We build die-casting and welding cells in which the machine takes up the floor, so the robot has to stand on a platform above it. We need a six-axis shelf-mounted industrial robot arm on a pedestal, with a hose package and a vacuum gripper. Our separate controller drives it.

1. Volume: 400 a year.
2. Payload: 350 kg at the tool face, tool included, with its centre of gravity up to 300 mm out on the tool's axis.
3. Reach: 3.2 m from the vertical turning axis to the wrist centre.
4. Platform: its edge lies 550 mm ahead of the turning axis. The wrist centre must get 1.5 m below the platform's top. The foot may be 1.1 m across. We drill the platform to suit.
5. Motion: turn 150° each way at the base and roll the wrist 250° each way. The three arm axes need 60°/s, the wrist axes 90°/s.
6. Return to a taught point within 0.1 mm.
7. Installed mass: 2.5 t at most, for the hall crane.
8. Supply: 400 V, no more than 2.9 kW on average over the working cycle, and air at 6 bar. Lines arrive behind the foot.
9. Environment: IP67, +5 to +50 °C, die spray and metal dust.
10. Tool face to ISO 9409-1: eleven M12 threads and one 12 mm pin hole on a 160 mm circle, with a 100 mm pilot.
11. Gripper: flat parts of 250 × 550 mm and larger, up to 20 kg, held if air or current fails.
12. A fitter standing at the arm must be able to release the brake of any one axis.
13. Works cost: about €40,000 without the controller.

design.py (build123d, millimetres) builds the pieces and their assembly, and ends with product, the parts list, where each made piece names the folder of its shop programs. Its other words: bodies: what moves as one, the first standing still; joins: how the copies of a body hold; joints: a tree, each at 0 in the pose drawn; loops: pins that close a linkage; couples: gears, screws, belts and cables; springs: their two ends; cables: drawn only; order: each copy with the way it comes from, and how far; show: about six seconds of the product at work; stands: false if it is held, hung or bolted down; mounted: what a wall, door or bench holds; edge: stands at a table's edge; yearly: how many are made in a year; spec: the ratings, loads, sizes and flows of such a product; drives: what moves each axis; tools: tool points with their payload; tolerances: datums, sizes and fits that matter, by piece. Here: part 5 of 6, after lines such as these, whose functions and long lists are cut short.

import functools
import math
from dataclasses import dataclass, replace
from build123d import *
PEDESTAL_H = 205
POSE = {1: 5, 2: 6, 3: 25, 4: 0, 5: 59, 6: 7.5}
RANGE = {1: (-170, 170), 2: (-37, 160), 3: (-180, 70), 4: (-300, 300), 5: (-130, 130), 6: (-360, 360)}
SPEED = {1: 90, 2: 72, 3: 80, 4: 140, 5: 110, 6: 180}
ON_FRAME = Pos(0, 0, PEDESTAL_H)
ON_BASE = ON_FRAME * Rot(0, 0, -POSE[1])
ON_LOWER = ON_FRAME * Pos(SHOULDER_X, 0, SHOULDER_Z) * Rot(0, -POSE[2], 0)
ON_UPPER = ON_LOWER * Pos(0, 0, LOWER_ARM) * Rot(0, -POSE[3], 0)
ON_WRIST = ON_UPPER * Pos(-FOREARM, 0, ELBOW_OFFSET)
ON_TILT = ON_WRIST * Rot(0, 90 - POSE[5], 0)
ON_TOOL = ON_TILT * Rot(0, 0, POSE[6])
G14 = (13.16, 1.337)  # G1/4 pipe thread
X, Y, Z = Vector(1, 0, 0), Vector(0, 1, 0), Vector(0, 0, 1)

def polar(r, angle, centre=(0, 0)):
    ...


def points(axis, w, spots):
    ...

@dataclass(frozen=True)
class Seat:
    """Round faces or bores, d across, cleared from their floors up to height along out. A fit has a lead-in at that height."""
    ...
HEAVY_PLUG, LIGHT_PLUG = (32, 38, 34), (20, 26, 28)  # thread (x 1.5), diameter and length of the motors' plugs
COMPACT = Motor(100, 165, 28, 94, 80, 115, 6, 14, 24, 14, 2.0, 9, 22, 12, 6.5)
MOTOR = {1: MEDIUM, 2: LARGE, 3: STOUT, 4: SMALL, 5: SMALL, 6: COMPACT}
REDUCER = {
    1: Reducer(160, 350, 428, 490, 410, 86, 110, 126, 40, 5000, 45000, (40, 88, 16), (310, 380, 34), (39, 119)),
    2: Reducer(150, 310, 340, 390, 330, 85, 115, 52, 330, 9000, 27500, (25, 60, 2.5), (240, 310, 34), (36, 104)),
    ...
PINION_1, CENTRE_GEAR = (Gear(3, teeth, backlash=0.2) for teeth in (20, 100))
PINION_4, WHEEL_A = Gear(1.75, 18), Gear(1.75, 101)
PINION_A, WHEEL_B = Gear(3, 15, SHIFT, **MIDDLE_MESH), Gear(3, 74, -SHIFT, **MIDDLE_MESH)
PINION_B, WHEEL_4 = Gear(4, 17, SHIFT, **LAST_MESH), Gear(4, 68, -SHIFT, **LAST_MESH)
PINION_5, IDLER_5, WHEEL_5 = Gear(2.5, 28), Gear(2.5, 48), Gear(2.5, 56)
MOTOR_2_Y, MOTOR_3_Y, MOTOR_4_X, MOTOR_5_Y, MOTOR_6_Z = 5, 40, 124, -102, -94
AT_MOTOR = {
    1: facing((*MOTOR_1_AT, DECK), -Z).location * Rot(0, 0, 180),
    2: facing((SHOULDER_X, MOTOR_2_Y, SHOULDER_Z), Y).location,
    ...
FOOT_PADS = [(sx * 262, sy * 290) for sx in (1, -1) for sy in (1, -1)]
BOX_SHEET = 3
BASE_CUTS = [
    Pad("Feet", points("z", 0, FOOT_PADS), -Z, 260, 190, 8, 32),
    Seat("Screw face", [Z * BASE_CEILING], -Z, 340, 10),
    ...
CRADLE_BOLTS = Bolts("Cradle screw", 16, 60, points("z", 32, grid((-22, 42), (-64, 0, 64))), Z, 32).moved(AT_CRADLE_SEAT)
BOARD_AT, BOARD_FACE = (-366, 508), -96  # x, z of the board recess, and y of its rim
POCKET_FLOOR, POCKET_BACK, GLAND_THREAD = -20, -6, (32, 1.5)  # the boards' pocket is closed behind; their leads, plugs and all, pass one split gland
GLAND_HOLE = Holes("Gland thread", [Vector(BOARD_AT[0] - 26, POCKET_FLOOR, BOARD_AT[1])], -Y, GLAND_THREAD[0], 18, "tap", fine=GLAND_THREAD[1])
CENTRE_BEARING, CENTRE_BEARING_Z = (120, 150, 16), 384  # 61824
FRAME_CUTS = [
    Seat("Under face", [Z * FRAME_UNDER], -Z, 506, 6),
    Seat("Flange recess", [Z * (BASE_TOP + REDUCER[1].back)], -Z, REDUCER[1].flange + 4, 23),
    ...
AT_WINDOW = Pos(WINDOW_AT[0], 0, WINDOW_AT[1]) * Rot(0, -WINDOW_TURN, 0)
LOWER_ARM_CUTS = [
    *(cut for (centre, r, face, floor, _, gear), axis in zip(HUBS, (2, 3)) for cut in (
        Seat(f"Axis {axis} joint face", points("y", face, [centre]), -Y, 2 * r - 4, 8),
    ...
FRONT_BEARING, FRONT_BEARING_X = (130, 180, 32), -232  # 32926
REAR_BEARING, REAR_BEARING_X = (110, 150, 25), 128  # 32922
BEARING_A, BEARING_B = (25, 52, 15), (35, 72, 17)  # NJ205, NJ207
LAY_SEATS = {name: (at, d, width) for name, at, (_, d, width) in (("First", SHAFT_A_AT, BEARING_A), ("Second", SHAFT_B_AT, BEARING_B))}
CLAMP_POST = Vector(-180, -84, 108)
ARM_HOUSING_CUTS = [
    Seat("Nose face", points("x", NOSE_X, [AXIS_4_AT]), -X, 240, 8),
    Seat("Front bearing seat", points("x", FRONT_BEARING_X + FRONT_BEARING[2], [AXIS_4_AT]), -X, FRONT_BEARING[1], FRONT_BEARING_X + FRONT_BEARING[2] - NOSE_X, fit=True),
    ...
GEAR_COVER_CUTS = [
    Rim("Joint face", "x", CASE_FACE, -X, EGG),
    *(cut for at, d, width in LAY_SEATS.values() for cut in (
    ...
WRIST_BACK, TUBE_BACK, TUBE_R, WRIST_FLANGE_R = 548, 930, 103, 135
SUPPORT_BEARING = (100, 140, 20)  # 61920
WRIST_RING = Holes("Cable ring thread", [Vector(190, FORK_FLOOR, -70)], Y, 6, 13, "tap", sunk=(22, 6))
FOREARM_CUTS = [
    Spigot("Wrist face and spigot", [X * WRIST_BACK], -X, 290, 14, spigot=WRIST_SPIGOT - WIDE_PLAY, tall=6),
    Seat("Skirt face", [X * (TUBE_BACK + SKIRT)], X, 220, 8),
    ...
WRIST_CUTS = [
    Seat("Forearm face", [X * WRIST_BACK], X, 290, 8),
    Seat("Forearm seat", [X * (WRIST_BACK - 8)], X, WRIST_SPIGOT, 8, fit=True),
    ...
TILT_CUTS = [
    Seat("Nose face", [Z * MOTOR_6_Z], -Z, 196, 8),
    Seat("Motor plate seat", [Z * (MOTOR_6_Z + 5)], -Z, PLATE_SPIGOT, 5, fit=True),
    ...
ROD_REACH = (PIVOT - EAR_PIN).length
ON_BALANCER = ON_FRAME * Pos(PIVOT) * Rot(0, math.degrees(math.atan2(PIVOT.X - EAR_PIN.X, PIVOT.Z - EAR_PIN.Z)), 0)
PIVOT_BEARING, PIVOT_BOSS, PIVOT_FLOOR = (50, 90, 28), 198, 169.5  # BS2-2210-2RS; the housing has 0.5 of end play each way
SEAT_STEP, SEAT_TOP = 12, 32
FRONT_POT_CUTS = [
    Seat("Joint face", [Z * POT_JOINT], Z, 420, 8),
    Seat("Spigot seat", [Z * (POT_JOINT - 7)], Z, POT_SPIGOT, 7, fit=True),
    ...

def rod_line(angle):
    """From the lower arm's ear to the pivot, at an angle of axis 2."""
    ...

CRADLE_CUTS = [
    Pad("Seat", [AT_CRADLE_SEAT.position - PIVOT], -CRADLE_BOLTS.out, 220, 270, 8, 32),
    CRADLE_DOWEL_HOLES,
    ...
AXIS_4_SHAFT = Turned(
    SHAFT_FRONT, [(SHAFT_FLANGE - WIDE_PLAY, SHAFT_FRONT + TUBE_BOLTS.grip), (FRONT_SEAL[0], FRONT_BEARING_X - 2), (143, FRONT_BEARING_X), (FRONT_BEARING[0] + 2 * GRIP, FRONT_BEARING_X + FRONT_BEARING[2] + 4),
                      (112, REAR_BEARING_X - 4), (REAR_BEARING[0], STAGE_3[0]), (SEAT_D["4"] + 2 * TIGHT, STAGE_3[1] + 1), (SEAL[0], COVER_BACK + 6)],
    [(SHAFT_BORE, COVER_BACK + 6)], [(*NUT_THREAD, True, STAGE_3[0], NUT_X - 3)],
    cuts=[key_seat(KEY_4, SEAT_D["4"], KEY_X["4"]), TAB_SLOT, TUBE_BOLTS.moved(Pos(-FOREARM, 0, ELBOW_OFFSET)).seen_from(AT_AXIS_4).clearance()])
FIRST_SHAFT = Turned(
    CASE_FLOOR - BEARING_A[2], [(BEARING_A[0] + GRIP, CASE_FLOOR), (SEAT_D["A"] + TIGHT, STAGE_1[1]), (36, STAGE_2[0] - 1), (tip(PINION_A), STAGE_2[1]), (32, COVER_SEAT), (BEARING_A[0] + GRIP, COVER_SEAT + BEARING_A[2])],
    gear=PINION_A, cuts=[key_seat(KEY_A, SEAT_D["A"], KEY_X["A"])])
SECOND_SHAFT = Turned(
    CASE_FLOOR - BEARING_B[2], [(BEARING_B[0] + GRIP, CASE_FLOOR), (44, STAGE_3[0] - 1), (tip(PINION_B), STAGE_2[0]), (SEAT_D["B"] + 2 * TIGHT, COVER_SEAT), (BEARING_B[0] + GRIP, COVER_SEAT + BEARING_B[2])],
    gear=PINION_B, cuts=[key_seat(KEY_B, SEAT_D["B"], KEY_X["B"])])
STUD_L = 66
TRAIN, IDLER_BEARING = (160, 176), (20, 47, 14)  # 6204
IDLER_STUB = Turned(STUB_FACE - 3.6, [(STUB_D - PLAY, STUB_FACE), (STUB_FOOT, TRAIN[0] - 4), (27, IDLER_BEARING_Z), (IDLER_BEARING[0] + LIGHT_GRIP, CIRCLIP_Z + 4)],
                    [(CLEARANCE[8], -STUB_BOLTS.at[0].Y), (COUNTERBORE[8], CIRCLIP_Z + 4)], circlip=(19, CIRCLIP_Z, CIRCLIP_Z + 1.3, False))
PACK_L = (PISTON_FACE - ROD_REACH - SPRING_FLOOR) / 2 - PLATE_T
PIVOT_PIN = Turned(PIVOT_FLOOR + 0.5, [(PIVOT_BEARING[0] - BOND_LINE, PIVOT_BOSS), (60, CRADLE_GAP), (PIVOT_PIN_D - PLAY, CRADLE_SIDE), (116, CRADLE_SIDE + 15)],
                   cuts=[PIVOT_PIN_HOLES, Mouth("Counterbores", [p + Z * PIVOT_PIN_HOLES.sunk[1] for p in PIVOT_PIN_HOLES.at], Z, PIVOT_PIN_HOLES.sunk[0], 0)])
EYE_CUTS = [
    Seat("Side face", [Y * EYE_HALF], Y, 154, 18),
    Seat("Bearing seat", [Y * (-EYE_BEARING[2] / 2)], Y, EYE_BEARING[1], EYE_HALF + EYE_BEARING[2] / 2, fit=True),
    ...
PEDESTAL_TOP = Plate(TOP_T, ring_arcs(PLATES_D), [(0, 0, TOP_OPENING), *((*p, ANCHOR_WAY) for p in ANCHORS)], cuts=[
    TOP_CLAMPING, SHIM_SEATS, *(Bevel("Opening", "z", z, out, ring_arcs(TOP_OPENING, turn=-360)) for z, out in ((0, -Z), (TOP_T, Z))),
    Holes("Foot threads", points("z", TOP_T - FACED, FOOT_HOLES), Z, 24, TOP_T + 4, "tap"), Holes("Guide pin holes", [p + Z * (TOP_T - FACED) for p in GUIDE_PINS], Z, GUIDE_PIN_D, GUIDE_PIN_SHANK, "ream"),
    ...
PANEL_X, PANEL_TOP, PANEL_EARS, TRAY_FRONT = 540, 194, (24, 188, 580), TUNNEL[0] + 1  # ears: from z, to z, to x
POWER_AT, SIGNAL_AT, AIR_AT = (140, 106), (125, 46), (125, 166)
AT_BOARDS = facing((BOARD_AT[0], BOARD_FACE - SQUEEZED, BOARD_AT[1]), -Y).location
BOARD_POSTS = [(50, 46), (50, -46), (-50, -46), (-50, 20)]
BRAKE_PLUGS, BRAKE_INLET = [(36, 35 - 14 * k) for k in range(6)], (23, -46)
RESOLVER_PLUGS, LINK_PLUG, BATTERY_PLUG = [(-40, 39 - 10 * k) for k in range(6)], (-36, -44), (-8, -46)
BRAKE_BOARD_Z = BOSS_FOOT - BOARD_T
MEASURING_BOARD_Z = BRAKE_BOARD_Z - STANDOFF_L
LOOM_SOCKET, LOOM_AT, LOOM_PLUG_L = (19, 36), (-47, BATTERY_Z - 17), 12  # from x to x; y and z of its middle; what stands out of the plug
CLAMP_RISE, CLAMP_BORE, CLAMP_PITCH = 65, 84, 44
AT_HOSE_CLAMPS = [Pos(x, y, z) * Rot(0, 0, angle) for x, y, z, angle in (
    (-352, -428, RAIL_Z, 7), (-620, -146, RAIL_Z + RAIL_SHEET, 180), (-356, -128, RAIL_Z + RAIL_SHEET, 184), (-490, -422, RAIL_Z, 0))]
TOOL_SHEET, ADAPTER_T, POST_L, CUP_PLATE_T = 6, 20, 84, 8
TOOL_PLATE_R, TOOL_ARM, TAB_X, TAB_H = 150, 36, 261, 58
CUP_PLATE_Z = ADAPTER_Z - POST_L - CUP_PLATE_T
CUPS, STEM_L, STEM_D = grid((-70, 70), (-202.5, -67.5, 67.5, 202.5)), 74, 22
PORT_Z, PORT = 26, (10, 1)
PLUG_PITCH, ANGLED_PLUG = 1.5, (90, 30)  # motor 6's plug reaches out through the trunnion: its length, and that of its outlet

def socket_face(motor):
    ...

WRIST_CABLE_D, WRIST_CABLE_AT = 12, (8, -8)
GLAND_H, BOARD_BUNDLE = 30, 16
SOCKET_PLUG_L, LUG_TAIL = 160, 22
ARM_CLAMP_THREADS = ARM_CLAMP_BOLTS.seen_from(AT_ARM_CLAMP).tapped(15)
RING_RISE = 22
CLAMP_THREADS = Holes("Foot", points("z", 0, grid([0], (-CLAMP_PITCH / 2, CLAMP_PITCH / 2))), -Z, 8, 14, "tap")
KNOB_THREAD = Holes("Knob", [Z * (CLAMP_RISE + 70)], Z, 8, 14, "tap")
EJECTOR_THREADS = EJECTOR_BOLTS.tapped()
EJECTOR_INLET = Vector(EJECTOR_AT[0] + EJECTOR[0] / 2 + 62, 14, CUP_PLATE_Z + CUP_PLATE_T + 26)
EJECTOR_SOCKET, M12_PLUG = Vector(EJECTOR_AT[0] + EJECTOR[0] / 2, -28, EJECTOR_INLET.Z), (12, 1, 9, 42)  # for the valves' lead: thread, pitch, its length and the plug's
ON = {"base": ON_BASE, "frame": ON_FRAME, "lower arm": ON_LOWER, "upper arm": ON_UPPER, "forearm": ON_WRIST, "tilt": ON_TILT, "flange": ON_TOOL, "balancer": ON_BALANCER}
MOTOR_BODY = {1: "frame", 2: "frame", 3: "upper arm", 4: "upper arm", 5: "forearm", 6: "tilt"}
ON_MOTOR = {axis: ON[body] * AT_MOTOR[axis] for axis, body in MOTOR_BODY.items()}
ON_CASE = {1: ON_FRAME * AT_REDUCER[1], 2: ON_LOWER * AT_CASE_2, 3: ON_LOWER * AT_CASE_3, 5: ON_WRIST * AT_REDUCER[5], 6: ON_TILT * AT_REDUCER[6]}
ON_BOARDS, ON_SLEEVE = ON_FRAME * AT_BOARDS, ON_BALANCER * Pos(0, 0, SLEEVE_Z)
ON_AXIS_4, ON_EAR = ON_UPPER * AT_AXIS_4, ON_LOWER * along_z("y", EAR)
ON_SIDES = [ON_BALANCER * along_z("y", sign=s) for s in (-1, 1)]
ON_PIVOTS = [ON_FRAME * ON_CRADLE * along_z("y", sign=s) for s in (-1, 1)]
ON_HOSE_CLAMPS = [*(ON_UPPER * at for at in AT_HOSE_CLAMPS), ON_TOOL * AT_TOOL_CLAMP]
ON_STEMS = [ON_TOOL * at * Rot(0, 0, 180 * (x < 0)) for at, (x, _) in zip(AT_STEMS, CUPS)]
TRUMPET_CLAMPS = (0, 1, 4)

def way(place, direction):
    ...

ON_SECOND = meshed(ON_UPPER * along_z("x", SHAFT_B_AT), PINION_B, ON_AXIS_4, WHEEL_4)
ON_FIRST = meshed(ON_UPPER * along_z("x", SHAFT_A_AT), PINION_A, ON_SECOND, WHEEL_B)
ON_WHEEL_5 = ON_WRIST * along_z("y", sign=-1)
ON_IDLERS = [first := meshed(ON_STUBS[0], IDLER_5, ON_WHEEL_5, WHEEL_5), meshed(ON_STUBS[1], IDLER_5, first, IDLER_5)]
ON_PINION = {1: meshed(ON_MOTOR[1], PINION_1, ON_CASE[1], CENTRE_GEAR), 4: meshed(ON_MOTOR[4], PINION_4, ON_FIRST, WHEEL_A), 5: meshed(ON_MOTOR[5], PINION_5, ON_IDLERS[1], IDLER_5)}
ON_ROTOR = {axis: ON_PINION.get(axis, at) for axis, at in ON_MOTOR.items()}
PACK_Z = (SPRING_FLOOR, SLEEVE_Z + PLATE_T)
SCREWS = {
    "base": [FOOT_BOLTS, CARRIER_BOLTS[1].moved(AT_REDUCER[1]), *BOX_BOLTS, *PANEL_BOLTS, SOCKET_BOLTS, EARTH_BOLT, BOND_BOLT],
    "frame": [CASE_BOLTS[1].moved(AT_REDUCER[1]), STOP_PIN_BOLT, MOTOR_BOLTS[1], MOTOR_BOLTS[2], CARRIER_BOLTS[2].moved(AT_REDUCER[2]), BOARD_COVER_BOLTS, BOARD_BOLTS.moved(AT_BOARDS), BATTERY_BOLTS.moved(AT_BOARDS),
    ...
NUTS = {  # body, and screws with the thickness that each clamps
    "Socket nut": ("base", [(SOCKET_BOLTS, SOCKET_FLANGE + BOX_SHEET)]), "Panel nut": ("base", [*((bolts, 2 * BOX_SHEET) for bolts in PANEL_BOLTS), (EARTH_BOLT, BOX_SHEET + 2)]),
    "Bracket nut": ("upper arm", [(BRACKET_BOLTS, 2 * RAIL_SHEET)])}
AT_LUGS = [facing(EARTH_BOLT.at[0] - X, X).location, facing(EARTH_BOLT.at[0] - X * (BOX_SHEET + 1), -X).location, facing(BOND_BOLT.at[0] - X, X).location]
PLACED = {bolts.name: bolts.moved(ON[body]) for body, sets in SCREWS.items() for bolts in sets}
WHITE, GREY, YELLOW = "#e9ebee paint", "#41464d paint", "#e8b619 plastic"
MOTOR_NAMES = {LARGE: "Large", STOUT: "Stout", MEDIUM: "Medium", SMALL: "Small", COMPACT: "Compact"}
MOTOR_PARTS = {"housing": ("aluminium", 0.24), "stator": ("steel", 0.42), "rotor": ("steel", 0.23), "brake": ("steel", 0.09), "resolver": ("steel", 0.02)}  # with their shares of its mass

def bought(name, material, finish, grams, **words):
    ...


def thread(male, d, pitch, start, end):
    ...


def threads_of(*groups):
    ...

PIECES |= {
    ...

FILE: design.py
    "Motor plug": bought("keyed hybrid motor plug, size M23, on M20x1.5, for power, brake and resolver, IP67, 600 V 30 A", "brass", "nickel", 60, threads=[thread(True, LIGHT_PLUG[0], PLUG_PITCH, 0, -7)]),
    "Angled motor plug": bought("keyed hybrid motor plug, size M23, on M20x1.5, long and angled, IP67, 600 V 30 A", "brass", "nickel", 170, threads=[thread(True, LIGHT_PLUG[0], PLUG_PITCH, 0, -7)]),
    "Earth lug": bought("ring terminal M6, 16 mm2", "copper", "tin", 3),
    "Harness clamp": bought("cable clamp 26, with two M6 inserts", "PA6", "black plastic", 90, threads=threads_of(ARM_CLAMP_THREADS)),
    "Cable clamp": bought("cable ring 48 with a strap, on an M8 stud", "PA6", "black plastic", 90, threads=[thread(True, 8, 1.25, 0, -12)]),
    "Wrist cable clamp": bought("cable clamp 12, on an M6 stud", "PA6", "black plastic", 10, threads=[thread(True, 6, 1, 0, -10)]),
    "Hose clamp": bought("hinged dress pack clamp 70, with three M8 inserts", "PA6", "black plastic", 260, threads=threads_of(CLAMP_THREADS, KNOB_THREAD)),
    "Clamp knob": bought("locking knob 34, M8 x 12", "PA6", "black plastic", 35, threads=[thread(True, 8, 1.25, 0, -12)]),
    "Hose trumpet": bought("dress pack trumpet 70", "PA6", YELLOW, 230),
    "Ejector": bought("compact multi-stage vacuum ejector, 6 bar, 24 V 0.2 A, with a suction valve (normally open), a blow-off valve (normally shut), a vacuum switch, a non-return valve that holds the vacuum "
                      "when the air fails, and 8 ports with flow valves that shut an open cup", "aluminium", "aluminium", 720,
                      threads=[*threads_of(EJECTOR_THREADS), {"male": True, "d": M12_PLUG[0], "pitch": M12_PLUG[1], "from": EJECTOR_SOCKET + X * 2, "to": EJECTOR_SOCKET + X * (M12_PLUG[2] + 2)}]),
    "Ejector plug": bought("keyed cable plug M12x1, A-coded, 5 contacts, 60 V 4 A, IP67", "brass", "black plastic", 15, threads=[thread(False, *M12_PLUG[:2], 2, M12_PLUG[2] + 2)]),
    "Tube fitting": bought("push-in fitting M10x1 for 8 mm tube", "brass", "black plastic", 18, threads=[thread(True, *PORT, 0, -5)]),
    "Cup fitting": bought("flat suction cup 90 mm, silicone, G1/4 male, 300 N", "brass", "brass", 23, threads=[thread(True, *G14, 0, 9.5)]),
    "Suction cup": bought("flat suction cup 90 mm, silicone, G1/4 male, 300 N", "silicone", "#17a63b plastic", 35, flexible=True),
}


# ---------------------------------------------------------------- bodies and joins
def numbered(name, *numbers):
    return [f"{name}-{k}" for k in numbers]


def several(name, count):
    return numbered(name, *range(1, count + 1))


def single(*names):
    return [f"{name}-1" for name in names]


def screws_of(body):
    nut_sets = [(name, sum(len(bolts.at) for bolts, _ in sets)) for name, (on, sets) in NUTS.items() if on == body]
    return [copy for name, count in [*((bolts.name, len(bolts.at)) for bolts in SCREWS[body]), *nut_sets] for copy in several(name, count)]


def oil_plugs(*numbers):
    return [*numbered("Plug ring", *numbers), *numbered("Oil plug", *numbers)]


def motor_parts(axis, *parts):
    number = sum(MOTOR[k] is MOTOR[axis] for k in range(1, axis + 1))
    return [f"{MOTOR_NAMES[MOTOR[axis]]} motor {part}-{number}" for part in parts or MOTOR_PARTS]


MOTOR_PLUGS = dict(zip(MOTOR, [*several("Heavy motor plug", 3), *several("Motor plug", 2), "Angled motor plug-1"]))
MOTOR_KEYS = dict(zip(MOTOR, [*several("Large motor key", 3), *several("Small motor key", 2), "Compact motor key-1"]))


def fixed(axis):
    return [*motor_parts(axis, "housing", "stator", "brake", "resolver", "O-ring"), MOTOR_PLUGS[axis]]


def driven(axis):
    """The gear in a motor's shaft."""
    return f"Axis {axis} {'pinion' if axis in ON_PINION else 'reducer input'}-1"


def rotor(axis):
    return motor_parts(axis, "rotor")[0]


def outer(name, k=1):
    return f"{name} outer ring-{k}"


def inner(name, k=1):
    return f"{name} inner ring-{k}"


def bearing(name, k=1):
    return [outer(name, k), inner(name, k)]


def main_bearings(axis, *sides):
    return [side(f"Axis {axis} main bearing", k) for side in sides or (outer, inner) for k in (1, 2)]


def reducer(axis):
    return single(*(f"Axis {axis} reducer {part}" for part in ("case", "carrier", "input")))


COVER_PINS, CRADLE_PINS = (single(f"{name} dowel", f"{name} diamond pin") for name in ("Gear cover", "Cradle"))
PEDESTAL_PINS = single("Guide pin", "Diamond guide pin")
BODIES = {
    "base": single("Base"),
    "frame": [*single("Frame", "Stop pin", "Stop buffer", "Tube seal", "Board cover", "Board gasket", "Brake release board", "Measuring board", "Battery pack", "Brake socket", "Brake plug", "Breather", "Cable gland", "Balancer cradle", "Calibration cap",
                      "Axis 1 reducer case", "Axis 1 case O-ring", "Axis 2 reducer carrier", "Axis 2 carrier O-ring"),
              *several("Standoff", 4), *several("Battery standoff", 2), *several("Brake button", 6), *CRADLE_PINS, *several("Pivot pin", 2), *oil_plugs(2, 3, 4, 5), "Cable clamp-3", outer("Centre gear bearing"), inner("Pivot bearing"), inner("Pivot bearing", 2),
              *main_bearings(1, outer), *main_bearings(2, inner), *fixed(1), *fixed(2), *screws_of("frame")],
    "lower arm": [*single("Lower arm", "Harness clamp", "Front shaft", "Eye spacer", "Axis 2 reducer case", "Axis 2 case O-ring", "Axis 3 reducer case", "Axis 3 case O-ring"), *several("Damper", 4), *several("Damper sleeve", 8), inner("Eye bearing"),
                  *main_bearings(2, outer), *screws_of("lower arm")],
    "upper arm": [*single("Arm housing", "Gear cover", "Axis 4 front seal", "Cable clamp", "Hose rail", "Hose bracket", "Axis 3 reducer carrier", "Axis 3 carrier O-ring"), "Tube seal-2", "Calibration cap-2",
                  *COVER_PINS, *several("Stud", 3), *several("Stud knob", 2), *several("Hose clamp", 4), *several("Hose trumpet", 2), *oil_plugs(6, 7, 8, 9),
                  outer("Axis 4 front bearing"), outer("Axis 4 rear bearing"), *(outer(f"{shaft} shaft bearing", k) for shaft in ("First", "Second") for k in (1, 2)), *fixed(3), *fixed(4), *screws_of("upper arm")],
    "forearm": [*single("Axis 4 shaft", "Axis 4 wheel", "Axis 4 key", "Lock nut", "Lock washer", "Cable seal", "Wrist cable clamp", "Forearm tube", "Forearm cover", "Forearm gasket", "Wrist housing", "Wrist gear cover", "Wrist cable cover", "Axis 5 reducer case", "Axis 5 case O-ring"),
                *several("Wrist gasket", 2), *several("Idler stub", 2), *several("Shaft circlip", 2), *oil_plugs(10, 11), inner("Axis 4 front bearing"), inner("Axis 4 rear bearing"), inner("Idler bearing"), inner("Idler bearing", 2), outer("Support bearing"),
                *fixed(5), *screws_of("forearm")],
    "tilt": [*single("Tilt body", "Trunnion", "Motor plate", "Axis 5 reducer carrier", "Axis 5 carrier O-ring", "Axis 6 reducer case"), inner("Support bearing"), *fixed(6), *screws_of("tilt")],
    "flange": [*single("Tool flange", "Axis 6 reducer carrier", "Tool pin", "Tool plate", "Adapter plate", "Cup plate", "Ejector", "Ejector plug", "Clamp knob"), "Hose clamp-5", "Hose trumpet-3", *several("Gripper post", 4),
               *(copy for name in ("Cup stem", "Cup fitting", "Suction cup", "Tube fitting") for copy in several(name, len(CUPS))), *screws_of("flange")],
    "balancer": [*single("Balancer front housing", "Balancer rear housing", "Balancer cover", "Guide bar", "Guide ring", "Clamp ring", "Rod wiper"), *several("Sealing plug", 4), *several("Outer spring", 2), *several("Inner spring", 2),
                 outer("Pivot bearing"), outer("Pivot bearing", 2), *screws_of("balancer")],
    "rod": [*single("Balancer rod", "Piston hub", "Piston bush", "Rod eye"), "Spring plate-3", outer("Eye bearing")],
    "sleeve": [*single("Spring sleeve", "Sleeve bush"), *several("Spring plate", 2)],
    "centre gear": ["Axis 1 reducer input-1", inner("Centre gear bearing")],
    "second shaft": [*single("Second shaft", "Second wheel", "Second key"), *(inner("Second shaft bearing", k) for k in (1, 2))],
    "first shaft": [*single("First shaft", "First wheel", "First key"), *(inner("First shaft bearing", k) for k in (1, 2))],
    "axis 5 input": single("Axis 5 reducer input", "Axis 5 wheel", "Axis 5 key", "Wheel circlip"),
    **{f"idler {k}": [f"Idler-{k}", outer("Idler bearing", k), f"Bore circlip-{k}"] for k in (1, 2)},
    **{f"rotor {axis}": [rotor(axis), driven(axis), MOTOR_KEYS[axis]] for axis in MOTOR},
}
PRESSED = [
    ("Cable tube-1", "Base-1"), *((pin, "Pedestal top-1") for pin in PEDESTAL_PINS), *((pin, "Frame-1") for pin in CRADLE_PINS), *((pin, "Arm housing-1") for pin in COVER_PINS),
    ("Tool pin-1", "Tool flange-1"), ("Tube seal-1", "Frame-1"), ("Tube seal-2", "Gear cover-1"), ("Axis 4 front seal-1", "Arm housing-1"), ("Calibration cap-1", "Frame-1"), ("Calibration cap-2", "Arm housing-1"),
    ("Power plug-1", "Power socket-1"), ("Socket plug-1", "Socket-1"), ("Air plug-1", "Air coupling-1"), ("Brake plug-1", "Brake socket-1"), *((rotor(axis), driven(axis)) for axis in MOTOR),
    ("Stop buffer-1", "Stop pin-1"), ("Cable seal-1", "Axis 4 shaft-1"), ("Rod wiper-1", "Clamp ring-1"), *((plug, "Balancer rear housing-1") for plug in several("Sealing plug", 4)),
    (outer("Centre gear bearing"), "Frame-1"), (inner("Centre gear bearing"), "Axis 1 reducer input-1"),
    *(pair for name in ("Axis 4 front bearing", "Axis 4 rear bearing") for pair in ((outer(name), "Arm housing-1"), (inner(name), "Axis 4 shaft-1"))),
    *(pair for name in LAY_SEATS for k, seat in ((1, "Arm housing-1"), (2, "Gear cover-1")) for pair in ((outer(f"{name} shaft bearing", k), seat), (inner(f"{name} shaft bearing", k), f"{name} shaft-1"))),
    *(pair for k in (1, 2) for pair in ((outer("Idler bearing", k), f"Idler-{k}"), (inner("Idler bearing", k), f"Idler stub-{k}"), (outer("Pivot bearing", k), "Balancer front housing-1"))),
    (outer("Support bearing"), "Wrist housing-1"), (outer("Eye bearing"), "Rod eye-1"), (inner("Eye bearing"), "Front shaft-1"),
    ("Axis 4 wheel-1", "Axis 4 shaft-1"), ("Second wheel-1", "Second shaft-1"), ("First wheel-1", "First shaft-1"),
    ("Guide bar-1", "Balancer cover-1"), *((plate, "Spring sleeve-1") for plate in several("Spring plate", 2)), ("Sleeve bush-1", "Spring sleeve-1"), ("Spring plate-3", "Piston hub-1"), ("Piston bush-1", "Piston hub-1"),
    *((f"Hose trumpet-{k + 1}", f"Hose clamp-{clamp + 1}") for k, clamp in enumerate(TRUMPET_CLAMPS)),
]
# The pivot bearings lie in blind seats, where nothing can back their inner rings. The pins therefore slide in, on a medium-strength anaerobic retaining compound
# that keeps the rings from creeping; their screws and shoulders hold them, and they can be drawn for service.
BONDED = [*((inner("Pivot bearing", k), f"Pivot pin-{k}") for k in (1, 2)), ("Axis 5 wheel-1", "Axis 5 reducer input-1")]
SNAPPED = [("Wheel circlip-1", "Axis 5 reducer input-1"), *((button, "Board cover-1") for button in several("Brake button", 6)), *(pair for k in (1, 2) for pair in ((f"Bore circlip-{k}", f"Idler-{k}"), (f"Shaft circlip-{k}", f"Idler stub-{k}")))]
WELDED = [("Floor ring-1", "Pedestal shell-1"), ("Pedestal top-1", "Pedestal shell-1"), *((block, "Pedestal top-1") for block in several("Pedestal block", 4))]


# ---------------------------------------------------------------- tolerances
GEAR_SEATS = ("Motor", "Centre gear", "Reducer", "Axis 1 reducer", "Axis 2 reducer", "Axis 3 reducer", "Idler", "Front bearing", "Rear bearing", "Lay shaft")
GEAR_CASES = {"Frame": (0.06, 0.15), "Arm housing": (0.06, 0.1), "Gear cover": (0.05, 0.1), "Wrist housing": (0.05, 0.1), "Tilt body": (0.05, 0.1)}  # positions of bored and of milled seats


def bore_bands(cuts, positions):
    """The seats of roller bearings and the cable tube's lie under their size, those of standing ball bearings about it, the others over it.
    Seats over 100 are milled, the rest bored. Pin holes, and all seats that set a mesh, keep close positions: a motor's mesh then comes 0.2 close at most, and binds at 0.22;
    that of axis 1, in the large frame, comes 0.25 close and binds at 0.27."""
    def band(seat):
        if seat.d in (CENTRE_BEARING[1], SUPPORT_BEARING[1]) and seat.name.startswith(("Centre", "Support")):
            return [-0.025, 0.025]
        return ([-0.05, 0] if seat.d > 100 else [-0.03, 0]) if "bearing" in seat.name.lower() or "tube" in seat.name else "H8" if seat.d > 100 else "H7"
    seats = [{"at": p + seat.out * seat.height / 2, "d": seat.d, "size": band(seat), **({"position": positions[seat.d > 100]} if positions and seat.name.startswith(GEAR_SEATS) else {})}
             for seat in cuts if isinstance(seat, Seat) and seat.fit for p in seat.at]
    pin_holes = [holes for holes in cuts if "dowel" in holes.name.lower() or holes.name == "Guide pin holes"]
    return seats + [{"at": p - holes.out * 5, "d": holes.d, "size": "H7", "position": 0.07 if holes.d < 12 else 0.1} for holes in pin_holes for p in holes.at]


def journal_bands(sizes, *bearings):
    """Journals are drawn at the top of their band."""
    return [{"at": Vector(-d / 2, 0, (start + end) / 2), "size": [-0.025 if d >= 100 else -0.015, 0]} for d, start, end in sizes.steps() if round(d) in [bore for bore, *_ in bearings]]


BANDS = {
    **{name: bore_bands(cuts, GEAR_CASES.get(name)) for name, cuts in {
        "Pedestal top": PEDESTAL_TOP.cuts, "Base": BASE_CUTS, "Frame": FRAME_CUTS, "Lower arm": LOWER_ARM_CUTS, "Arm housing": ARM_HOUSING_CUTS, "Gear cover": GEAR_COVER_CUTS, "Forearm tube": FOREARM_CUTS,
        "Wrist housing": WRIST_CUTS, "Tilt body": TILT_CUTS, "Balancer front housing": FRONT_POT_CUTS, "Balancer cradle": CRADLE_CUTS, "Rod eye": EYE_CUTS}.items()},
    "Axis 4 shaft": journal_bands(AXIS_4_SHAFT, FRONT_BEARING, REAR_BEARING), "First shaft": journal_bands(FIRST_SHAFT, BEARING_A), "Second shaft": journal_bands(SECOND_SHAFT, BEARING_B),
    "Pivot pin": journal_bands(PIVOT_PIN, PIVOT_BEARING), "Idler stub": journal_bands(IDLER_STUB, IDLER_BEARING)}
TOLERANCES = {name: {"general": "ISO 2768-mK", "features": features} for name, features in BANDS.items()}


# ---------------------------------------------------------------- motion
def hinge(name, on, moves, place, direction=Z, **words):
    return {"name": name, "type": "hinge", "on": on, "moves": moves, "at": place.position, "axis": way(place, direction), **words}


def from_pose(axis):
    return [end - POSE[axis] for end in RANGE[axis]]


def gears(follows, drive, wheel, pinion, between):
    return {"follows": follows, "drive": drive, "ratio": -wheel.teeth / pinion.teeth, "between": between}


STROKE = [rod_line(angle).length - ROD_REACH for angle in (0, RANGE[2][1])]
AXES = {1: ("base", "frame", ON_FRAME, Z), 2: ("frame", "lower arm", ON_LOWER, -Y), 3: ("lower arm", "upper arm", ON_UPPER, -Y), 4: ("upper arm", "forearm", ON_WRIST, -X), 5: ("forearm", "tilt", ON_WRIST, -Y), 6: ("tilt", "flange", ON_TILT, Z)}
JOINTS = [
    *(hinge(f"axis {axis}", *words, range=from_pose(axis)) for axis, words in AXES.items()),
    *(hinge(f"motor {axis}", MOTOR_BODY[axis], f"rotor {axis}", ON_MOTOR[axis], -Z if axis in (1, 4) else Z) for axis in MOTOR),
    hinge("centre gear", "frame", "centre gear", ON_FRAME),
    hinge("second shaft", "upper arm", "second shaft", ON_SECOND, -Z),
    hinge("first shaft", "upper arm", "first shaft", ON_FIRST, -Z),
    hinge("axis 5 input", "forearm", "axis 5 input", ON_WHEEL_5),
    *(hinge(f"idler {k + 1}", "forearm", f"idler {k + 1}", at) for k, at in enumerate(ON_IDLERS)),
    hinge("balancer", "frame", "balancer", ON_BALANCER, Y),
    *({"name": body, "type": "slide", "on": "balancer", "moves": body, "at": ON_BALANCER.position, "axis": way(ON_BALANCER, -Z), "range": [share * end for end in STROKE]} for body, share in (("rod", 1), ("sleeve", 0.5))),
]
COUPLES = [
    *({"follows": follows, "drive": f"axis {axis}", "ratio": sign * REDUCER[axis].ratio, "between": [reducer(axis)[2], reducer(axis)[axis != 2]], "unit": True}
      for axis, follows, sign in ((1, "centre gear", -1), (2, "motor 2", 1), (3, "motor 3", -1), (5, "axis 5 input", 1), (6, "motor 6", -1))),
    gears("motor 1", "centre gear", CENTRE_GEAR, PINION_1, single("Axis 1 pinion", "Axis 1 reducer input")),
    gears("second shaft", "axis 4", WHEEL_4, PINION_B, single("Second shaft", "Axis 4 wheel")),
    gears("first shaft", "second shaft", WHEEL_B, PINION_A, single("First shaft", "Second wheel")),
    gears("motor 4", "first shaft", WHEEL_A, PINION_4, single("Axis 4 pinion", "First wheel")),
    gears("idler 1", "axis 5 input", WHEEL_5, IDLER_5, single("Idler", "Axis 5 wheel")),
    gears("idler 2", "idler 1", IDLER_5, IDLER_5, numbered("Idler", 2, 1)),
    gears("motor 5", "idler 2", IDLER_5, PINION_5, ["Axis 5 pinion-1", "Idler-2"]),
    {"follows": "sleeve", "drive": "rod", "ratio": 0.5, "between": single("Sleeve bush", "Balancer rod")},  # no gearing: it floats between two equal spring packs
]
PACK_ENDS = [(("balancer", PACK_Z[0]), ("sleeve", PACK_Z[0] + PACK_L)), (("sleeve", PACK_Z[1]), ("rod", PACK_Z[1] + PACK_L))]
SPRINGS = [{"copy": f"{name}-{k + 1}", **{end: [body, (ON_BALANCER * Pos(0, 0, z + side * step)).position] for end, side, (body, z) in zip(("from", "to"), (1, -1), ends)}}
           for name, step in (("Outer spring", 0), ("Inner spring", SEAT_STEP)) for k, ends in enumerate(PACK_ENDS)]
# N m at the joint. Rated is what the motor holds for good: its torque x ratio x 0.8 (0.92 through the spur gears of axis 4), or the reducer's rating on axis 5.
# Peak is no more than the reducer holds and starts.
# Stretched out with 350 kg 300 beyond the flange, axis 2 carries 19350. The balancer takes 9500 of it; over the whole range the drive is left with 10700 at most
# (9400 with the load on the flange), and axis 3 with 7700. Those are the far poses: over a cycle the mean stays under the reducers' 9000 and 6000.
TORQUE = {1: (4800, 12000), 2: (11000, 22000), 3: (8600, 15000), 4: (1930, 4500), 5: (1900, 4700), 6: (720, 1750)}
DRIVES = [{"joint": f"axis {axis}", "by": motor_parts(axis, "stator", "rotor"), "rated": rated, "peak": peak, "speed": SPEED[axis], "brake": True} for axis, (rated, peak) in TORQUE.items()]


# ---------------------------------------------------------------- order of assembly
def put(names, place=Location(), direction=Z, travel=300):
    return {"put": [names] if isinstance(names, str) else names, "from": way(place, direction), "travel": travel}


def screw_in(name, travel=None):
    bolts = PLACED[name]
    return put(several(name, len(bolts.at)), direction=bolts.out, travel=travel or bolts.length + bolts.sunk + 10)


def group(name, first, steps, *way_in):
    """Built aside on its first piece, then put in."""
    return [{"group": name, "steps": [{"put": [first] if isinstance(first, str) else first}, *steps]}, put(f"@{name}", *way_in)]


def fit_motor(axis, travel=300, screw_travel=None):
    """Its gear is keyed and pressed in on the bench, and slides into mesh as the motor goes on."""
    steps = [put(motor_parts(axis, "O-ring"), ON_MOTOR[axis], Z, 60), *group(f"gear {axis}", driven(axis), [put(MOTOR_KEYS[axis], ON_ROTOR[axis], X, 20)], ON_MOTOR[axis], Z, 60)]
    return [*group(f"motor {axis}", motor_parts(axis), steps, ON_MOTOR[axis], -Z, travel), screw_in(f"Axis {axis} motor screw", screw_travel)]


def close_ports(numbers, place, direction, travel=40):
    return [put(numbered(name, *numbers), place, direction, travel) for name in ("Plug ring", "Oil plug")]


def plug_in(axis):
    return put(MOTOR_PLUGS[axis], ON_MOTOR[axis], X, 20)


def with_rings(axis):
    return [put(f"Axis {axis} carrier O-ring-1", ON_CASE[axis], -Z, 80), put(f"Axis {axis} case O-ring-1", ON_CASE[axis], -Z if axis == 5 else Z, 150)]


def gear_bearings(k, side):
    """The NJ bearings come apart: these outer rings, with their rollers, go into housing and cover, and the inner rings onto the shafts."""
    return [put(outer(f"{name} shaft bearing", k), ON_UPPER, side, 150) for name in LAY_SEATS]


def fit_gear_shaft(name, place, wheel_side):
    shaft = f"{name} shaft"
    steps = [put(f"{name} key-1", place, X, 40), put(f"{name} wheel-1", place, wheel_side, 80), *(put(inner(f"{shaft} bearing", k), place, side, 40) for k, side in ((1, -Z), (2, Z)))]
    return group(shaft, f"{shaft}-1", steps, place, Z, 200)


PEDESTAL_STEPS = [
    {"put": ["Floor ring-1"]}, put("Pedestal shell-1"), put("Pedestal top-1"), put(several("Pedestal block", 4)), put(PEDESTAL_PINS), put(several("Foot shim", 4))]
TURNTABLE_STEPS = [  # the centre gear takes its bearing on the bench; the frame's seat is warmed, so that the outer ring slides in
    *group("centre gear", "Axis 1 reducer input-1", [put(bearing("Centre gear bearing"), travel=60)], ON_FRAME, -Z),
    put("Tube seal-1"), put("Stop pin-1", ON_FRAME, -Z, 100), screw_in("Stop pin screw, thread lock"), put("Stop buffer-1", ON_FRAME, -Z, 100),
    put("Cable clamp-3", travel=100), put("Cable gland-1", ON_FRAME, -Y, 120),
    *group("reducer 1", reducer(1)[:2] + main_bearings(1), [*with_rings(1), put("Drain O-ring-1", ON_FRAME, -Z, 80)], ON_FRAME, -Z), screw_in("Axis 1 case screw")]

BOX_STEPS = [
    put(single("Power socket", "Socket", "Air coupling"), ON_BASE, X, 60), screw_in("Socket screw"), put(several("Socket nut", 12), ON_BASE, -X, 40),
    put("Earth lug-1", ON_BASE, X, 60), screw_in("Earth screw"), put("Earth lug-2", ON_BASE, -X, 40), put("Panel nut-5", ON_BASE, -X, 40),
    put("Box hood-1"), screw_in("Panel screw left"), screw_in("Panel screw right"), put(numbered("Panel nut", 1, 2), ON_BASE, Y, 30), put(numbered("Panel nut", 3, 4), ON_BASE, -Y, 30)]
BASE_STEPS = [
    *group("foot", "Base-1", [put("Cable tube-1"), put("Cable clamp-2", ON_BASE, -Z, 200), *group("turntable", "Frame-1", TURNTABLE_STEPS, ON_FRAME, Z, 400), screw_in("Axis 1 carrier screw"), *close_ports([1], ON_BASE, -Z, 200)]),
    *({"put": numbered("Foot bolt", 3 * k + 1, 3 * k + 2, 3 * k + 3), "path": [Z * 105, way(ON_BASE, Vector(*pad) * 2)]} for k, pad in enumerate(FOOT_PADS)),
    put("Earth lug-3", ON_BASE, X, 40), screw_in("Bonding screw, thread lock"), *group("connector box", "Connector panel-1", BOX_STEPS, ON_BASE, X, 100),
    screw_in("Box screw left"), screw_in("Box screw right"), put(single("Power plug", "Socket plug", "Air plug"), ON_BASE, X, 150),
    *fit_motor(1), plug_in(1), *close_ports([4, 5], ON_FRAME, Z)]
BOARD_STEPS = [  # the loom goes into the brake board before the measuring board covers it; the harness' eight plugs go in last, with the unit held 150 before its pocket
    put(several("Brake button", 6), ON_BOARDS, Z, 20), put("Breather-1", ON_BOARDS, Z, 20), put("Brake release board-1", ON_BOARDS, -Z, 60), put(several("Standoff", 4), ON_BOARDS, -Z, 40), put("Measuring board-1", ON_BOARDS, -Z, 40),
    screw_in("Board screw"), put(several("Battery standoff", 2), ON_BOARDS, -Z, 40), put("Battery pack-1", ON_BOARDS, -Z, 40), screw_in("Battery screw"),
    put("Brake socket-1", ON_BOARDS, -Z, 50), screw_in("Brake socket screw"), put("Brake plug-1", ON_BOARDS, -X, 20)]
LOWER_ARM_STEPS = [
    *group("reducer 2", reducer(2)[:2] + main_bearings(2), with_rings(2), ON_FRAME, Y), screw_in("Axis 2 carrier screw"), *close_ports([2, 3], ON_FRAME, -Y, 200), *fit_motor(2), plug_in(2), put("Calibration cap-1", ON_FRAME, -Y, 40),
    put("Board gasket-1", ON_BOARDS, Z, 40), *group("board unit", "Board cover-1", BOARD_STEPS, ON_BOARDS, Z, 150), screw_in("Board cover screw"),
    *group("lower arm", "Lower arm-1", [put(several("Damper", 4), ON_LOWER, -Y, 60), put(several("Damper sleeve", 8), ON_LOWER, -Y, 40), screw_in("Damper screw"),
                                        {"put": ["Harness clamp-1"], "path": [way(ON_LOWER * AT_WINDOW, step) for step in (Y * 2, X * 69, Y * -160)]}, screw_in("Harness clamp screw")], ON_FRAME, Y, 200),
    screw_in("Axis 2 case screw")]
AXIS_6_STEPS = [*fit_motor(6, 100), put(reducer(6)[:2], ON_TILT, -Z, 100)]
WRIST_STEPS = [
    put(bearing("Support bearing"), ON_WRIST, Y, 80), put("Tilt body-1", ON_WRIST, -X), *group("reducer 5", reducer(5), with_rings(5), ON_WRIST, -Y, 120), screw_in("Axis 5 case screw"), screw_in("Axis 5 carrier screw"),
    *group("axis 6 drive", "Motor plate-1", AXIS_6_STEPS, ON_TILT, -Z), screw_in("Axis 6 case screw"), *group("tool flange", "Tool flange-1", [put("Tool pin-1", ON_TOOL, -Z, 40)], ON_TILT, -Z, 60), screw_in("Tool flange screw"),
    put("Trunnion-1", ON_WRIST, Y, 80), screw_in("Trunnion screw"), put(MOTOR_PLUGS[6], ON_WRIST, Y, 150), put("Wrist cable clamp-1", ON_WRIST, Y, 60),
    put("Axis 5 key-1", ON_WHEEL_5, X, 200), put("Axis 5 wheel-1", ON_WRIST, -Y, 60), put("Wheel circlip-1", ON_WRIST, -Y, 20),
    *(step for k in (1, 2) for step in group(f"idler {k}", f"Idler-{k}", [
        put(bearing("Idler bearing", k), ON_WRIST, -Y, 40), put(f"Bore circlip-{k}", ON_WRIST, -Y, 20), put(f"Idler stub-{k}", ON_WRIST, Y, 40), put(f"Shaft circlip-{k}", ON_WRIST, -Y, 20)], ON_WRIST, -Y, 80)), screw_in("Idler screw"),
    *fit_motor(5, 360), {"put": [MOTOR_PLUGS[5]], "path": [way(ON_WRIST, step) for step in (X * 9, Y * 120)]},
    *(step for k, side, cover, out in ((1, "left", "Wrist gear cover-1", -Y), (2, "right", "Wrist cable cover-1", Y))
      for step in (put(f"Wrist gasket-{k}", ON_WRIST, out, 60), put(cover, ON_WRIST, out, 60), screw_in(f"Wrist cover screw {side}"))),
    *close_ports([10, 11], ON_WRIST, -Y)]
HOUSING_STEPS = [*group("reducer 3", reducer(3)[:2], with_rings(3), ON_UPPER, Y, 200), screw_in("Axis 3 carrier screw")]
UPPER_ARM_STEPS = [
    *group("arm housing", "Arm housing-1", HOUSING_STEPS, ON_UPPER, -Y, 200), screw_in("Axis 3 case screw"), *close_ports([6, 7], ON_UPPER, -Y), put("Calibration cap-2", ON_UPPER, -Y, 40), *fit_motor(3), plug_in(3),
    put(bearing("Axis 4 front bearing"), ON_UPPER, -X, 100), put("Axis 4 front seal-1", ON_UPPER, -X, 60),
    *group("forearm", "Forearm tube-1", [*group("wrist", "Wrist housing-1", WRIST_STEPS, ON_UPPER, -X, 100), screw_in("Wrist screw"),
                                         *group("axis 4 shaft", "Axis 4 shaft-1", [put("Cable seal-1", ON_UPPER, -X, 60)], ON_UPPER, X, 60), screw_in("Forearm screw")], ON_UPPER, -X, 600),
    put(bearing("Axis 4 rear bearing"), ON_UPPER, X, 200), put("Lock washer-1", ON_UPPER, X, 200), put("Lock nut-1", ON_UPPER, X, 200), {"put": ["Axis 4 key-1"], "path": [way(ON_AXIS_4, X * 12), way(ON_AXIS_4, Z * 150)]},
    *gear_bearings(1, X), put("Axis 4 wheel-1", ON_UPPER, X, 150), *fit_gear_shaft("First", ON_FIRST, -Z), *fit_gear_shaft("Second", ON_SECOND, Z), *fit_motor(4, 200, 420), plug_in(4), put(COVER_PINS, ON_UPPER, X, 120),
    *group("gear cover", "Gear cover-1", [*gear_bearings(2, -X), put("Tube seal-2", ON_UPPER, X, 40), put(several("Stud", 2), ON_UPPER, X, 40), put(several("Stud knob", 2), ON_UPPER, X, 40), *close_ports([8, 9], ON_UPPER, X)], ON_UPPER, X, 150),
    screw_in("Gear cover screw"), put("Stud-3", ON_UPPER, -Z, 40), put("Cable clamp-1", ON_UPPER, -Z, 40),
    put("Forearm gasket-1", ON_WRIST, -Y, 40), put("Forearm cover-1", ON_WRIST, -Y, 40), screw_in("Forearm cover screw, thread lock")]
CYLINDER_STEPS = [  # the springs go in longer than drawn; a press closes the housing on them with 17 kN, and a hydraulic tool draws the rod out to its shaft
    put("Guide ring-1", ON_BALANCER, -Z, 60), put("Clamp ring-1", ON_BALANCER, -Z, 60), screw_in("Clamp ring screw"), put(single("Outer spring", "Inner spring"), ON_BALANCER, Z, 600),
    *group("sleeve", "Spring sleeve-1", [put("Sleeve bush-1", ON_BALANCER, Z, 100), *(put(plate, ON_BALANCER, -Z, 120) for plate in several("Spring plate", 2))], ON_BALANCER, Z, 100), put(["Outer spring-2", "Inner spring-2"], ON_BALANCER, Z, 100),
    *group("piston", "Piston hub-1", [put("Piston bush-1", ON_BALANCER, Z, 60), put("Spring plate-3", ON_BALANCER, -Z), put("Balancer rod-1", ON_BALANCER, -Z, 80)], ON_BALANCER, Z, 1200), put("Rod wiper-1", ON_BALANCER, -Z, 80),
    *group("rod eye", "Rod eye-1", [put(bearing("Eye bearing"), ON_BALANCER, Y, 60), put("Eye spacer-1", ON_BALANCER, -Y, 40)], ON_BALANCER, -Z, 60), put("Balancer rear housing-1", ON_BALANCER, Z, 600), screw_in("Balancer screw"),
    put(several("Sealing plug", 4), ON_BALANCER, Z, 40),
    *group("balancer cover", "Balancer cover-1", [put("Guide bar-1", ON_BALANCER, -Z, 60)], ON_BALANCER, Z, 600), screw_in("Balancer cover screw, thread lock"), *(put(bearing("Pivot bearing", k + 1), at, Z, 40) for k, at in enumerate(ON_SIDES))]
BALANCER_STEPS = [
    put(CRADLE_PINS, ON_FRAME, CRADLE_BOLTS.out, 60), put("Balancer cradle-1", ON_FRAME, CRADLE_BOLTS.out, 100), screw_in("Cradle screw"),
    *group("balancer", "Balancer front housing-1", CYLINDER_STEPS, ON_BALANCER, Vector(-1, 0, 0.6).normalized(), 500), *(put(f"Pivot pin-{k + 1}", at, Z, 100) for k, at in enumerate(ON_PIVOTS)),
    screw_in("Pivot screw left, thread lock"), screw_in("Pivot screw right, thread lock"), put("Front shaft-1", ON_FRAME, Y, 200), screw_in("Front shaft screw, thread lock")]
RAIL_STEPS = [
    put("Hose bracket-1", ON_UPPER, -Z, 40), screw_in("Bracket screw"), put(several("Bracket nut", 2), ON_UPPER, Z, 40), put(several("Hose clamp", 4), ON_UPPER, Z, 60), screw_in("Hose clamp screw, thread lock"), *(put(f"Hose trumpet-{k + 1}", ON_HOSE_CLAMPS[k], X, 100) for k in (0, 1))]
GRIPPER_STEPS = [
    *(step for k, at in enumerate(ON_STEMS, 1) for step in group(f"cup {k}", f"Cup stem-{k}", [put(f"Tube fitting-{k}", at, X, 40)], at, -Z, 40)),
    screw_in("Stem screw, thread lock"), put("Ejector-1"), screw_in("Ejector screw, thread lock"), put("Ejector plug-1", ON_TOOL, X, 20), put(several("Gripper post", 4))]
TOOL_STEPS = [
    *group("tool plate", "Tool plate-1", [put("Hose clamp-5", ON_TOOL, X, 40), screw_in("Tool clamp screw, thread lock"), put("Hose trumpet-3", ON_TOOL, Z, 150), put("Clamp knob-1", ON_TOOL, X, 40)], ON_TOOL, -Z, 100),
    put("Adapter plate-1", ON_TOOL, -Z, 60), screw_in("Adapter screw"), *group("gripper", "Cup plate-1", GRIPPER_STEPS, ON_TOOL, -Z, 100), screw_in("Gripper screw"),
    *(put([f"Cup fitting-{k}", f"Suction cup-{k}"], at, -Z, 40) for k, at in enumerate(ON_STEMS, 1))]  # the cups cover the gripper's screws
# The harness is pulled in before the covers close, and the gearboxes are filled before their plugs go in; neither is a step here
ORDER = [*PEDESTAL_STEPS, *BASE_STEPS, *LOWER_ARM_STEPS, *BALANCER_STEPS, *UPPER_ARM_STEPS, *group("hose rail", "Hose rail-1", RAIL_STEPS, ON_UPPER, Z, 100), screw_in("Rail screw, thread lock"), *TOOL_STEPS]


# ---------------------------------------------------------------- cables
def cable(d, finish, *runs):
    """Runs are (body, points...) in that body's coordinates. A point (x, y, z) may add its direction; else it heads from its neighbour to the next."""
    spots = [(body, (ON[body] * Pos(*p[:3])).position, way(ON[body], p[3]) if len(p) > 3 else None) for body, *places in runs for p in places]
    heading = lambda k: ((spots[k][1] - spots[max(k - 1, 0)][1]).normalized() if k else Vector()) + ((spots[k + 1][1] - spots[k][1]).normalized() if k + 1 < len(spots) else Vector())
    return {"d": d, "finish": finish, "through": [[body, at, (direction or heading(k)).normalized()] for k, (body, at, direction) in enumerate(spots)]}


def to_motor(axis, beside=0):
    """The last point of a motor's cable, in its plug."""
    at = AT_MOTOR[axis] * Pos(socket_face(MOTOR[axis]) + Vector(MOTOR[axis].plug[2], beside, 0))
    return (*at.position, way(at, -X))


def board_lead(d, end, *places):
    """From a plug, by places in the boards' coordinates, to the gland."""
    return cable(d, BLACK, ("frame", *((*(AT_BOARDS * Pos(*p[:3])).position, way(AT_BOARDS, p[3])) for p in places), *[end] * bool(end)))


def service_loop(d, level, *places):
    """A lead of the harness, which lies once round the gland at a level: 220 to 360 long, so that the board unit comes out 150 with its plugs in."""
    x = GLAND_HOLE.at[0].X - BOARD_AT[0]
    return board_lead(d, GLAND_MOUTH, *places, (x - 31, 8, level, -Y), (x + 2, -34, level, X), (x + 33, -13, -44, Y + Z * 0.6), (x + 14, 4, -32, -X - Y * 0.2))


def vacuum_tube(x, y):
    """From a cup's fitting in a loop over the plate's edge, to the ejector."""
    side, far, low, high = math.copysign(1, x), math.copysign(1, y), CUP_PLATE_Z - STEM_L + PORT_Z, CUP_PLATE_Z + CUP_PLATE_T + 14
    loop = [(x + side * 22, y, low, X * side), (x + side * 50, y, low, X * side), (x + side * 85, y, (low + high) / 2, Z)]
    ends = {(1, True): [(118, y - far * 30, high), (106, far * 100, high), (106, far * 48, high, Y * -far)], (1, False): [(156, y + far * 24, high + 22), (130, far * 84, high + 34), (130, far * 48, high + 18, Y * -far)],
            (-1, True): [(-120, y, high, X), (30, far * 150, high), (84, far * 90, high), (84, far * 48, high, Y * -far)], (-1, False): [(-120, y - far * 8, high), (-50, far * 24, high), (73, far * 20, high, X)]}
    return cable(8, BLACK, ("flange", *loop, *ends[side, abs(y) > 100]))


BLACK, PALE, ORANGE, BLUE, EARTH = "black rubber", "#b9c4c4 plastic", "#f4560f plastic", "#4f86b8 plastic", "#c9c23a plastic"
PLUG_END, SOCKET_END, FLOOR = PANEL_X + BOX_SHEET + SOCKET_PLUG_L, PANEL_X + BOX_SHEET - 22, -PEDESTAL_H
TIE_AT, TIE_Z, BUNDLE = (782, 134), -135, 38
FLOOR_CABLES = [polar((BUNDLE - d) / 2, angle, TIE_AT) for d, angle in ((26, 70), (12, 250), (7, 195))]  # the power, signal and earth cables where they are tied
BREAKOUT, ARM_BREAKOUT = (-270, 24, 472), (CLAMP_POST.X, CLAMP_POST.Y, CLAMP_POST.Z - STUD_L - 40)
GLAND_MOUTH, GLAND_FOOT = ((*(GLAND_HOLE.at[0] + Y * y), Y) for y in (-GLAND_H, POCKET_BACK - POCKET_FLOOR))
LUG_ENDS = [tuple((at * Pos(-LUG_TAIL, 0, 1)).position) for at in AT_LUGS]
BETWEEN_BOARDS, PLUG_TOPS = MEASURING_BOARD_Z + 4, MEASURING_BOARD_Z - 8.4
# Motor 6's cable lies in a loose coil under the wrist's cover, between its clamp and the plug. The coil is 115 in radius at one end of axis 5 and 55 at the other.
COIL_Y = socket_face(COMPACT).X + ANGLED_PLUG[0]
WRIST_COIL = [(*points("y", COIL_Y, [polar(r, angle)])[0], points("y", 0, [polar(1, angle - 90)])[0]) for r, angle in ((104, 270), (102, 225), (100, 180), (95, 135), (90, 90), (86, 45), (84, 7))]
TRUNK = [
    ("frame", (*BREAKOUT, -X), (-366, 48, 414), (-390, 130, 378, Y), (-420, 240, 360), (-520, 296, 372), (-625, 292, 460)),
    ("lower arm", (-6, 268, 40), (-40, 241, 170), (-100, 221, 400), (-132.6, 218, 603, way(AT_WINDOW, Z)), (-50, 250, 900), (-14, 266, 1130), (0, 318, 1250)),
    ("upper arm", (-90, 360, 50), (-204, 342, 110), (-240, 220, 110), (-226, 90, 40), (-186, -20, 4), (*ARM_BREAKOUT, -Y))]
# Rails, all from the controller's cabinet through the floor cables:
#   motor power, three-phase 400 V from six drives, each with its own cut-out, up to 28 A lasting and 55 A for a second: power socket, power trunk, then one cable to each motor's plug
#   brakes, 24 V 6 A from the controller's brake output: signal socket, brake plug and socket, brake release board (J1); its outputs J2 to J7 go back through that plug, along with each motor's power
#   measuring, 24 V 0.5 A and the serial link: signal socket, measuring board (J1); resolvers 1 to 6 on J2 to J7, along with each motor's power; battery 10.8 V on J8
#   protective earth: lugs on the connector panel, from there one wire to the base and one to the power socket's earth pin, on along the trunks to every motor's housing
#   air, 6 bar: air coupling, along the trunks to the arm housing, through the hose package to the ejector
#   gripper, 24 V 0.2 A from the controller's outputs: signal socket, along the trunks, through the hose package to the ejector's plug (24 V, 0 V, suction off, blow-off, part held).
#     To let go, the controller shuts the suction valve and opens the blow-off valve, which feeds the cups behind the non-return valve; without current the ejector goes on sucking
# The stop buttons and contactors, which cut the drives and the brake rail, are the cabinet's; the air's shut-off valve and its hose are the cell's
# Leads that run together are drawn as one trunk, and end where they join it
CABLES = [
    cable(26, PALE, ("base", (PLUG_END, *POWER_AT, X), (772, 140, 78), (803, 140, -20, -Z), (*FLOOR_CABLES[0], TIE_Z, -Z), (768, 140, FLOOR + 4))),
    cable(12, PALE, ("base", (PLUG_END, *SIGNAL_AT, X), (756, 123, 18), (786, 120, -60, -Z), (*FLOOR_CABLES[1], TIE_Z, -Z), (764, 119, FLOOR + 2))),
    cable(7, EARTH, ("base", (*LUG_ENDS[0], X), (640, 176, 22), (716, 160, -28), (*FLOOR_CABLES[2], TIE_Z, -Z), (750, 128, FLOOR + 1))),
    cable(5, "white plastic", ("base", *((*polar(BUNDLE / 2 + 2.5, angle, TIE_AT), TIE_Z, Vector(*polar(1, angle + 90))) for angle in range(0, 361, 90)))),  # the tie round them
    cable(5, EARTH, ("base", (*LUG_ENDS[1], -X), (*LUG_ENDS[2], -X))),
    cable(5, EARTH, ("base", (*LUG_ENDS[1], -X), (495, 156, 68, Z), (SOCKET_END, 146, 94, X))),
    cable(24, BLACK, ("base", (SOCKET_END, *POWER_AT, -X), (400, 120, 96), (250, 44, 98), (108, 9, 105, -X), (18, 14, 195, Z), (18, 14, 260, Z)), ("frame", (18, 14, 404, Z), (-62, 12, 481, -X), (-160, 12, 481, -X), (*BREAKOUT, -X))),
    cable(12, BLACK, ("base", (SOCKET_END, *SIGNAL_AT, -X), (400, 84, 56), (250, 8, 78), (120, -13, 102, -X), (80, -13, 102, -X), (-6, -20, 190, Z), (-6, -20, 260, Z)), ("frame", (-6, -20, 414, Z), (-66, -7, 467, -X), (-160, -7, 467, -X), (*BREAKOUT, -X))),
    cable(10, BLUE, ("base", (SOCKET_END, *AIR_AT, -X), (450, 140, 140), (370, 130, 120), (240, 40, 120), (120, -8, 122, -X), (60, -8, 122, -X), (-16, 16, 195, Z), (-16, 16, 260, Z)), ("frame", (-16, 16, 418, Z), (-60, 12, 459, -X), (-160, 12, 459, -X), (*BREAKOUT, -X))),
    cable(14, BLACK, ("frame", (*BREAKOUT, X - Y), (-200, -44, 462), (-100, -46, 490), (-56, -90, 570), to_motor(1))),
    *(cable(d, BLACK, ("frame", (*BREAKOUT, -X), (-400, 18, 480 - beside), (-452, 4, 492 - beside), (-484, -34, 500 - beside), (-530, -58, 496 - beside), (-520, -140, 504 - beside), to_motor(2, beside))) for d, beside in ((12, 4), (8, -7))),
    cable(BOARD_BUNDLE, BLACK, ("frame", GLAND_MOUTH, GLAND_FOOT, (-336, 52, 496, X), (*BREAKOUT, X - Y))),
    board_lead(3, None, (BATTERY_PLUG[0], -BATTERY_PLUG[1], PLUG_TOPS, -Z), (0, 40, PLUG_TOPS - 22, X - Y - Z), (BOARD_POSTS[0][0] - 33, 28, PLUG_TOPS - 26, X)),
    *(board_lead(2, None, (x, BRAKE_INLET[1], BRAKE_BOARD_Z - 16.5, -Y - Z), (x, -59, MEASURING_BOARD_Z - 3, -Z), (x / 2 + 28, -58, -18, X - Z * 0.8), (54, -55, z + 8, -Z), (45, LOOM_AT[0] - 2, z, -X), (LOOM_SOCKET[1], LOOM_AT[0] - 2, z, -X))
      for x, z in ((BRAKE_INLET[0] + 4 * k, LOOM_AT[1] - 8 + 4 * k) for k in range(3))),  # the loom: three cores of 0.75 mm2, and a pair for each brake
    *(board_lead(2, None, (x, y, BRAKE_BOARD_Z - 10, -Z), (x + 10, y, BETWEEN_BOARDS, X), (56, y, BETWEEN_BOARDS, X), (63, y, MEASURING_BOARD_Z - 3, -Z), (61, -38, z + 2, -Y - Z * 0.3), (52, LOOM_AT[0] + 2, z, -X),
                 (LOOM_SOCKET[1], LOOM_AT[0] + 2, z, -X)) for (x, y), z in zip(BRAKE_PLUGS, (LOOM_AT[1] + 8 - 3 * k for k in range(6)))),
    board_lead(6, GLAND_MOUTH, (LOOM_SOCKET[0] - LOOM_PLUG_L, *LOOM_AT, -X), (-26, -50, -38, -X), (-60, -10, -36, Y), (-24, 54, -32, X), (10, 28, -24, -Y), (-8, 6, -26, -X - Y * 0.35 - Z * 0.25)),  # the brakes' service loop
    service_loop(4, -46, (LINK_PLUG[0] + 4, -LINK_PLUG[1], PLUG_TOPS, -Z), (-42, 39, -27, -X - Y * 0.7 - Z)),
    *(service_loop(4, -50 - 4 * k, (x + 5, -y, PLUG_TOPS, -Z), (x + 19, -y, PLUG_TOPS - 14, X), (4 - 2 * k, 20 - y * 0.6, -32, Y - Z * 0.4), (-28, 52 - k, -44 - 3 * k, -X)) for k, (x, y) in enumerate(RESOLVER_PLUGS)),
    cable(24, BLACK, *TRUNK),
    cable(12, BLACK, ("upper arm", (*ARM_BREAKOUT, -Y), (-174, -122, 1), to_motor(3))),
    cable(12, BLACK, ("upper arm", (*ARM_BREAKOUT, -Y), (-178, -160, 10), (-120, -206, 30), to_motor(4))),
    *(cable(WRIST_CABLE_D, BLACK, ("upper arm", (*ARM_BREAKOUT, -Y), (-150, -190, -36 + k), (20, -228, -48 + k), (205, -205, 22 + k), (325, -168, 72 + k), (368, -84, 156 + k), (345, -8, 218 + k), (290, 0, 225 + k, -X), (200, 0, 225 + k, -X)),
            ("forearm", (TUBE_BACK + 40, 0, k, -X), (TUBE_BACK, 0, k, -X), (640, 10, k), *run), *end)
      for k, run, end in zip(WRIST_CABLE_AT, ([(520, 66, 4), to_motor(5)], [(500, 30, -40), (440, 50, -72), (400, 96, -74), (340, 138, -60), (*(WRIST_RING.at[0] + Y * RING_RISE), Vector(-1, 0, -0.21)), *WRIST_COIL]),
                             ([], [("tilt", (ANGLED_PLUG[1], COIL_Y, MOTOR_6_Z + COMPACT.socket, -X))]))),
    cable(32, BLACK, ("upper arm", (192, -208, 16), (218, -202, 27))),  # a strap round those two
    cable(8, BLUE, ("upper arm", (*ARM_BREAKOUT, -Y), (-215, -170, 60), (-250, -240, 250), (-300, -300, 400), (-400, -300, 410), (-462, -352, 500), (-452, -428, 490), (-430, -438, 462))),
    cable(5, BLACK, ("upper arm", (*ARM_BREAKOUT, -Y), (-208, -174, 60), (-243, -244, 250), (-296, -306, 402), (-397, -306, 413), (-455, -355, 500), (-446, -424, 488), (-430, -430, 458))),  # the ejector's lead
    cable(69, "white plastic", ("upper arm", (-286, -420, 445), (-246, -414, 445))),  # a collar, which stops the hose at its trumpet
    cable(65, ORANGE, ("upper arm", (-430, -438, 445, way(AT_HOSE_CLAMPS[0], X)), (-300, -422, 445, way(AT_HOSE_CLAMPS[0], X)), (-160, -396, 445), (-79, -326, 445), (-64, -265, 445, Y))),
    cable(70, BLACK, ("upper arm", (-64, -265, 445, Y), (-80, -170, 448), (-150, -116, 450, Y * 0.4 - X))),
    cable(65, ORANGE, ("upper arm", (-150, -116, 450, Y * 0.4 - X), (-250, -118, 450), (-356, -128, 450, way(AT_HOSE_CLAMPS[2], X)), (-560, -146, 450, -X), (-670, -146, 450, -X), (-856, -106, 450), (-1043, -40, 440), (-1170, 175, 405)),
          ("flange", (70, 300, 150), (135, 278, 5), (270, 125, -60), (TAB_X + CLAMP_RISE, 0, -130, -Z), (TAB_X + CLAMP_RISE, 0, -262, -Z))),
    cable(8, BLACK, ("flange", (TAB_X + CLAMP_RISE, 0, -262, -Z), (290, 10, EJECTOR_INLET.Z), (*EJECTOR_INLET, -X))),
    cable(5, BLACK, ("flange", (TAB_X + CLAMP_RISE, -10, -262, -Z), (286, -24, EJECTOR_SOCKET.Z), (*(EJECTOR_SOCKET + X * M12_PLUG[3]), -X))),
    *(vacuum_tube(x, y) for x, y in CUPS),
]
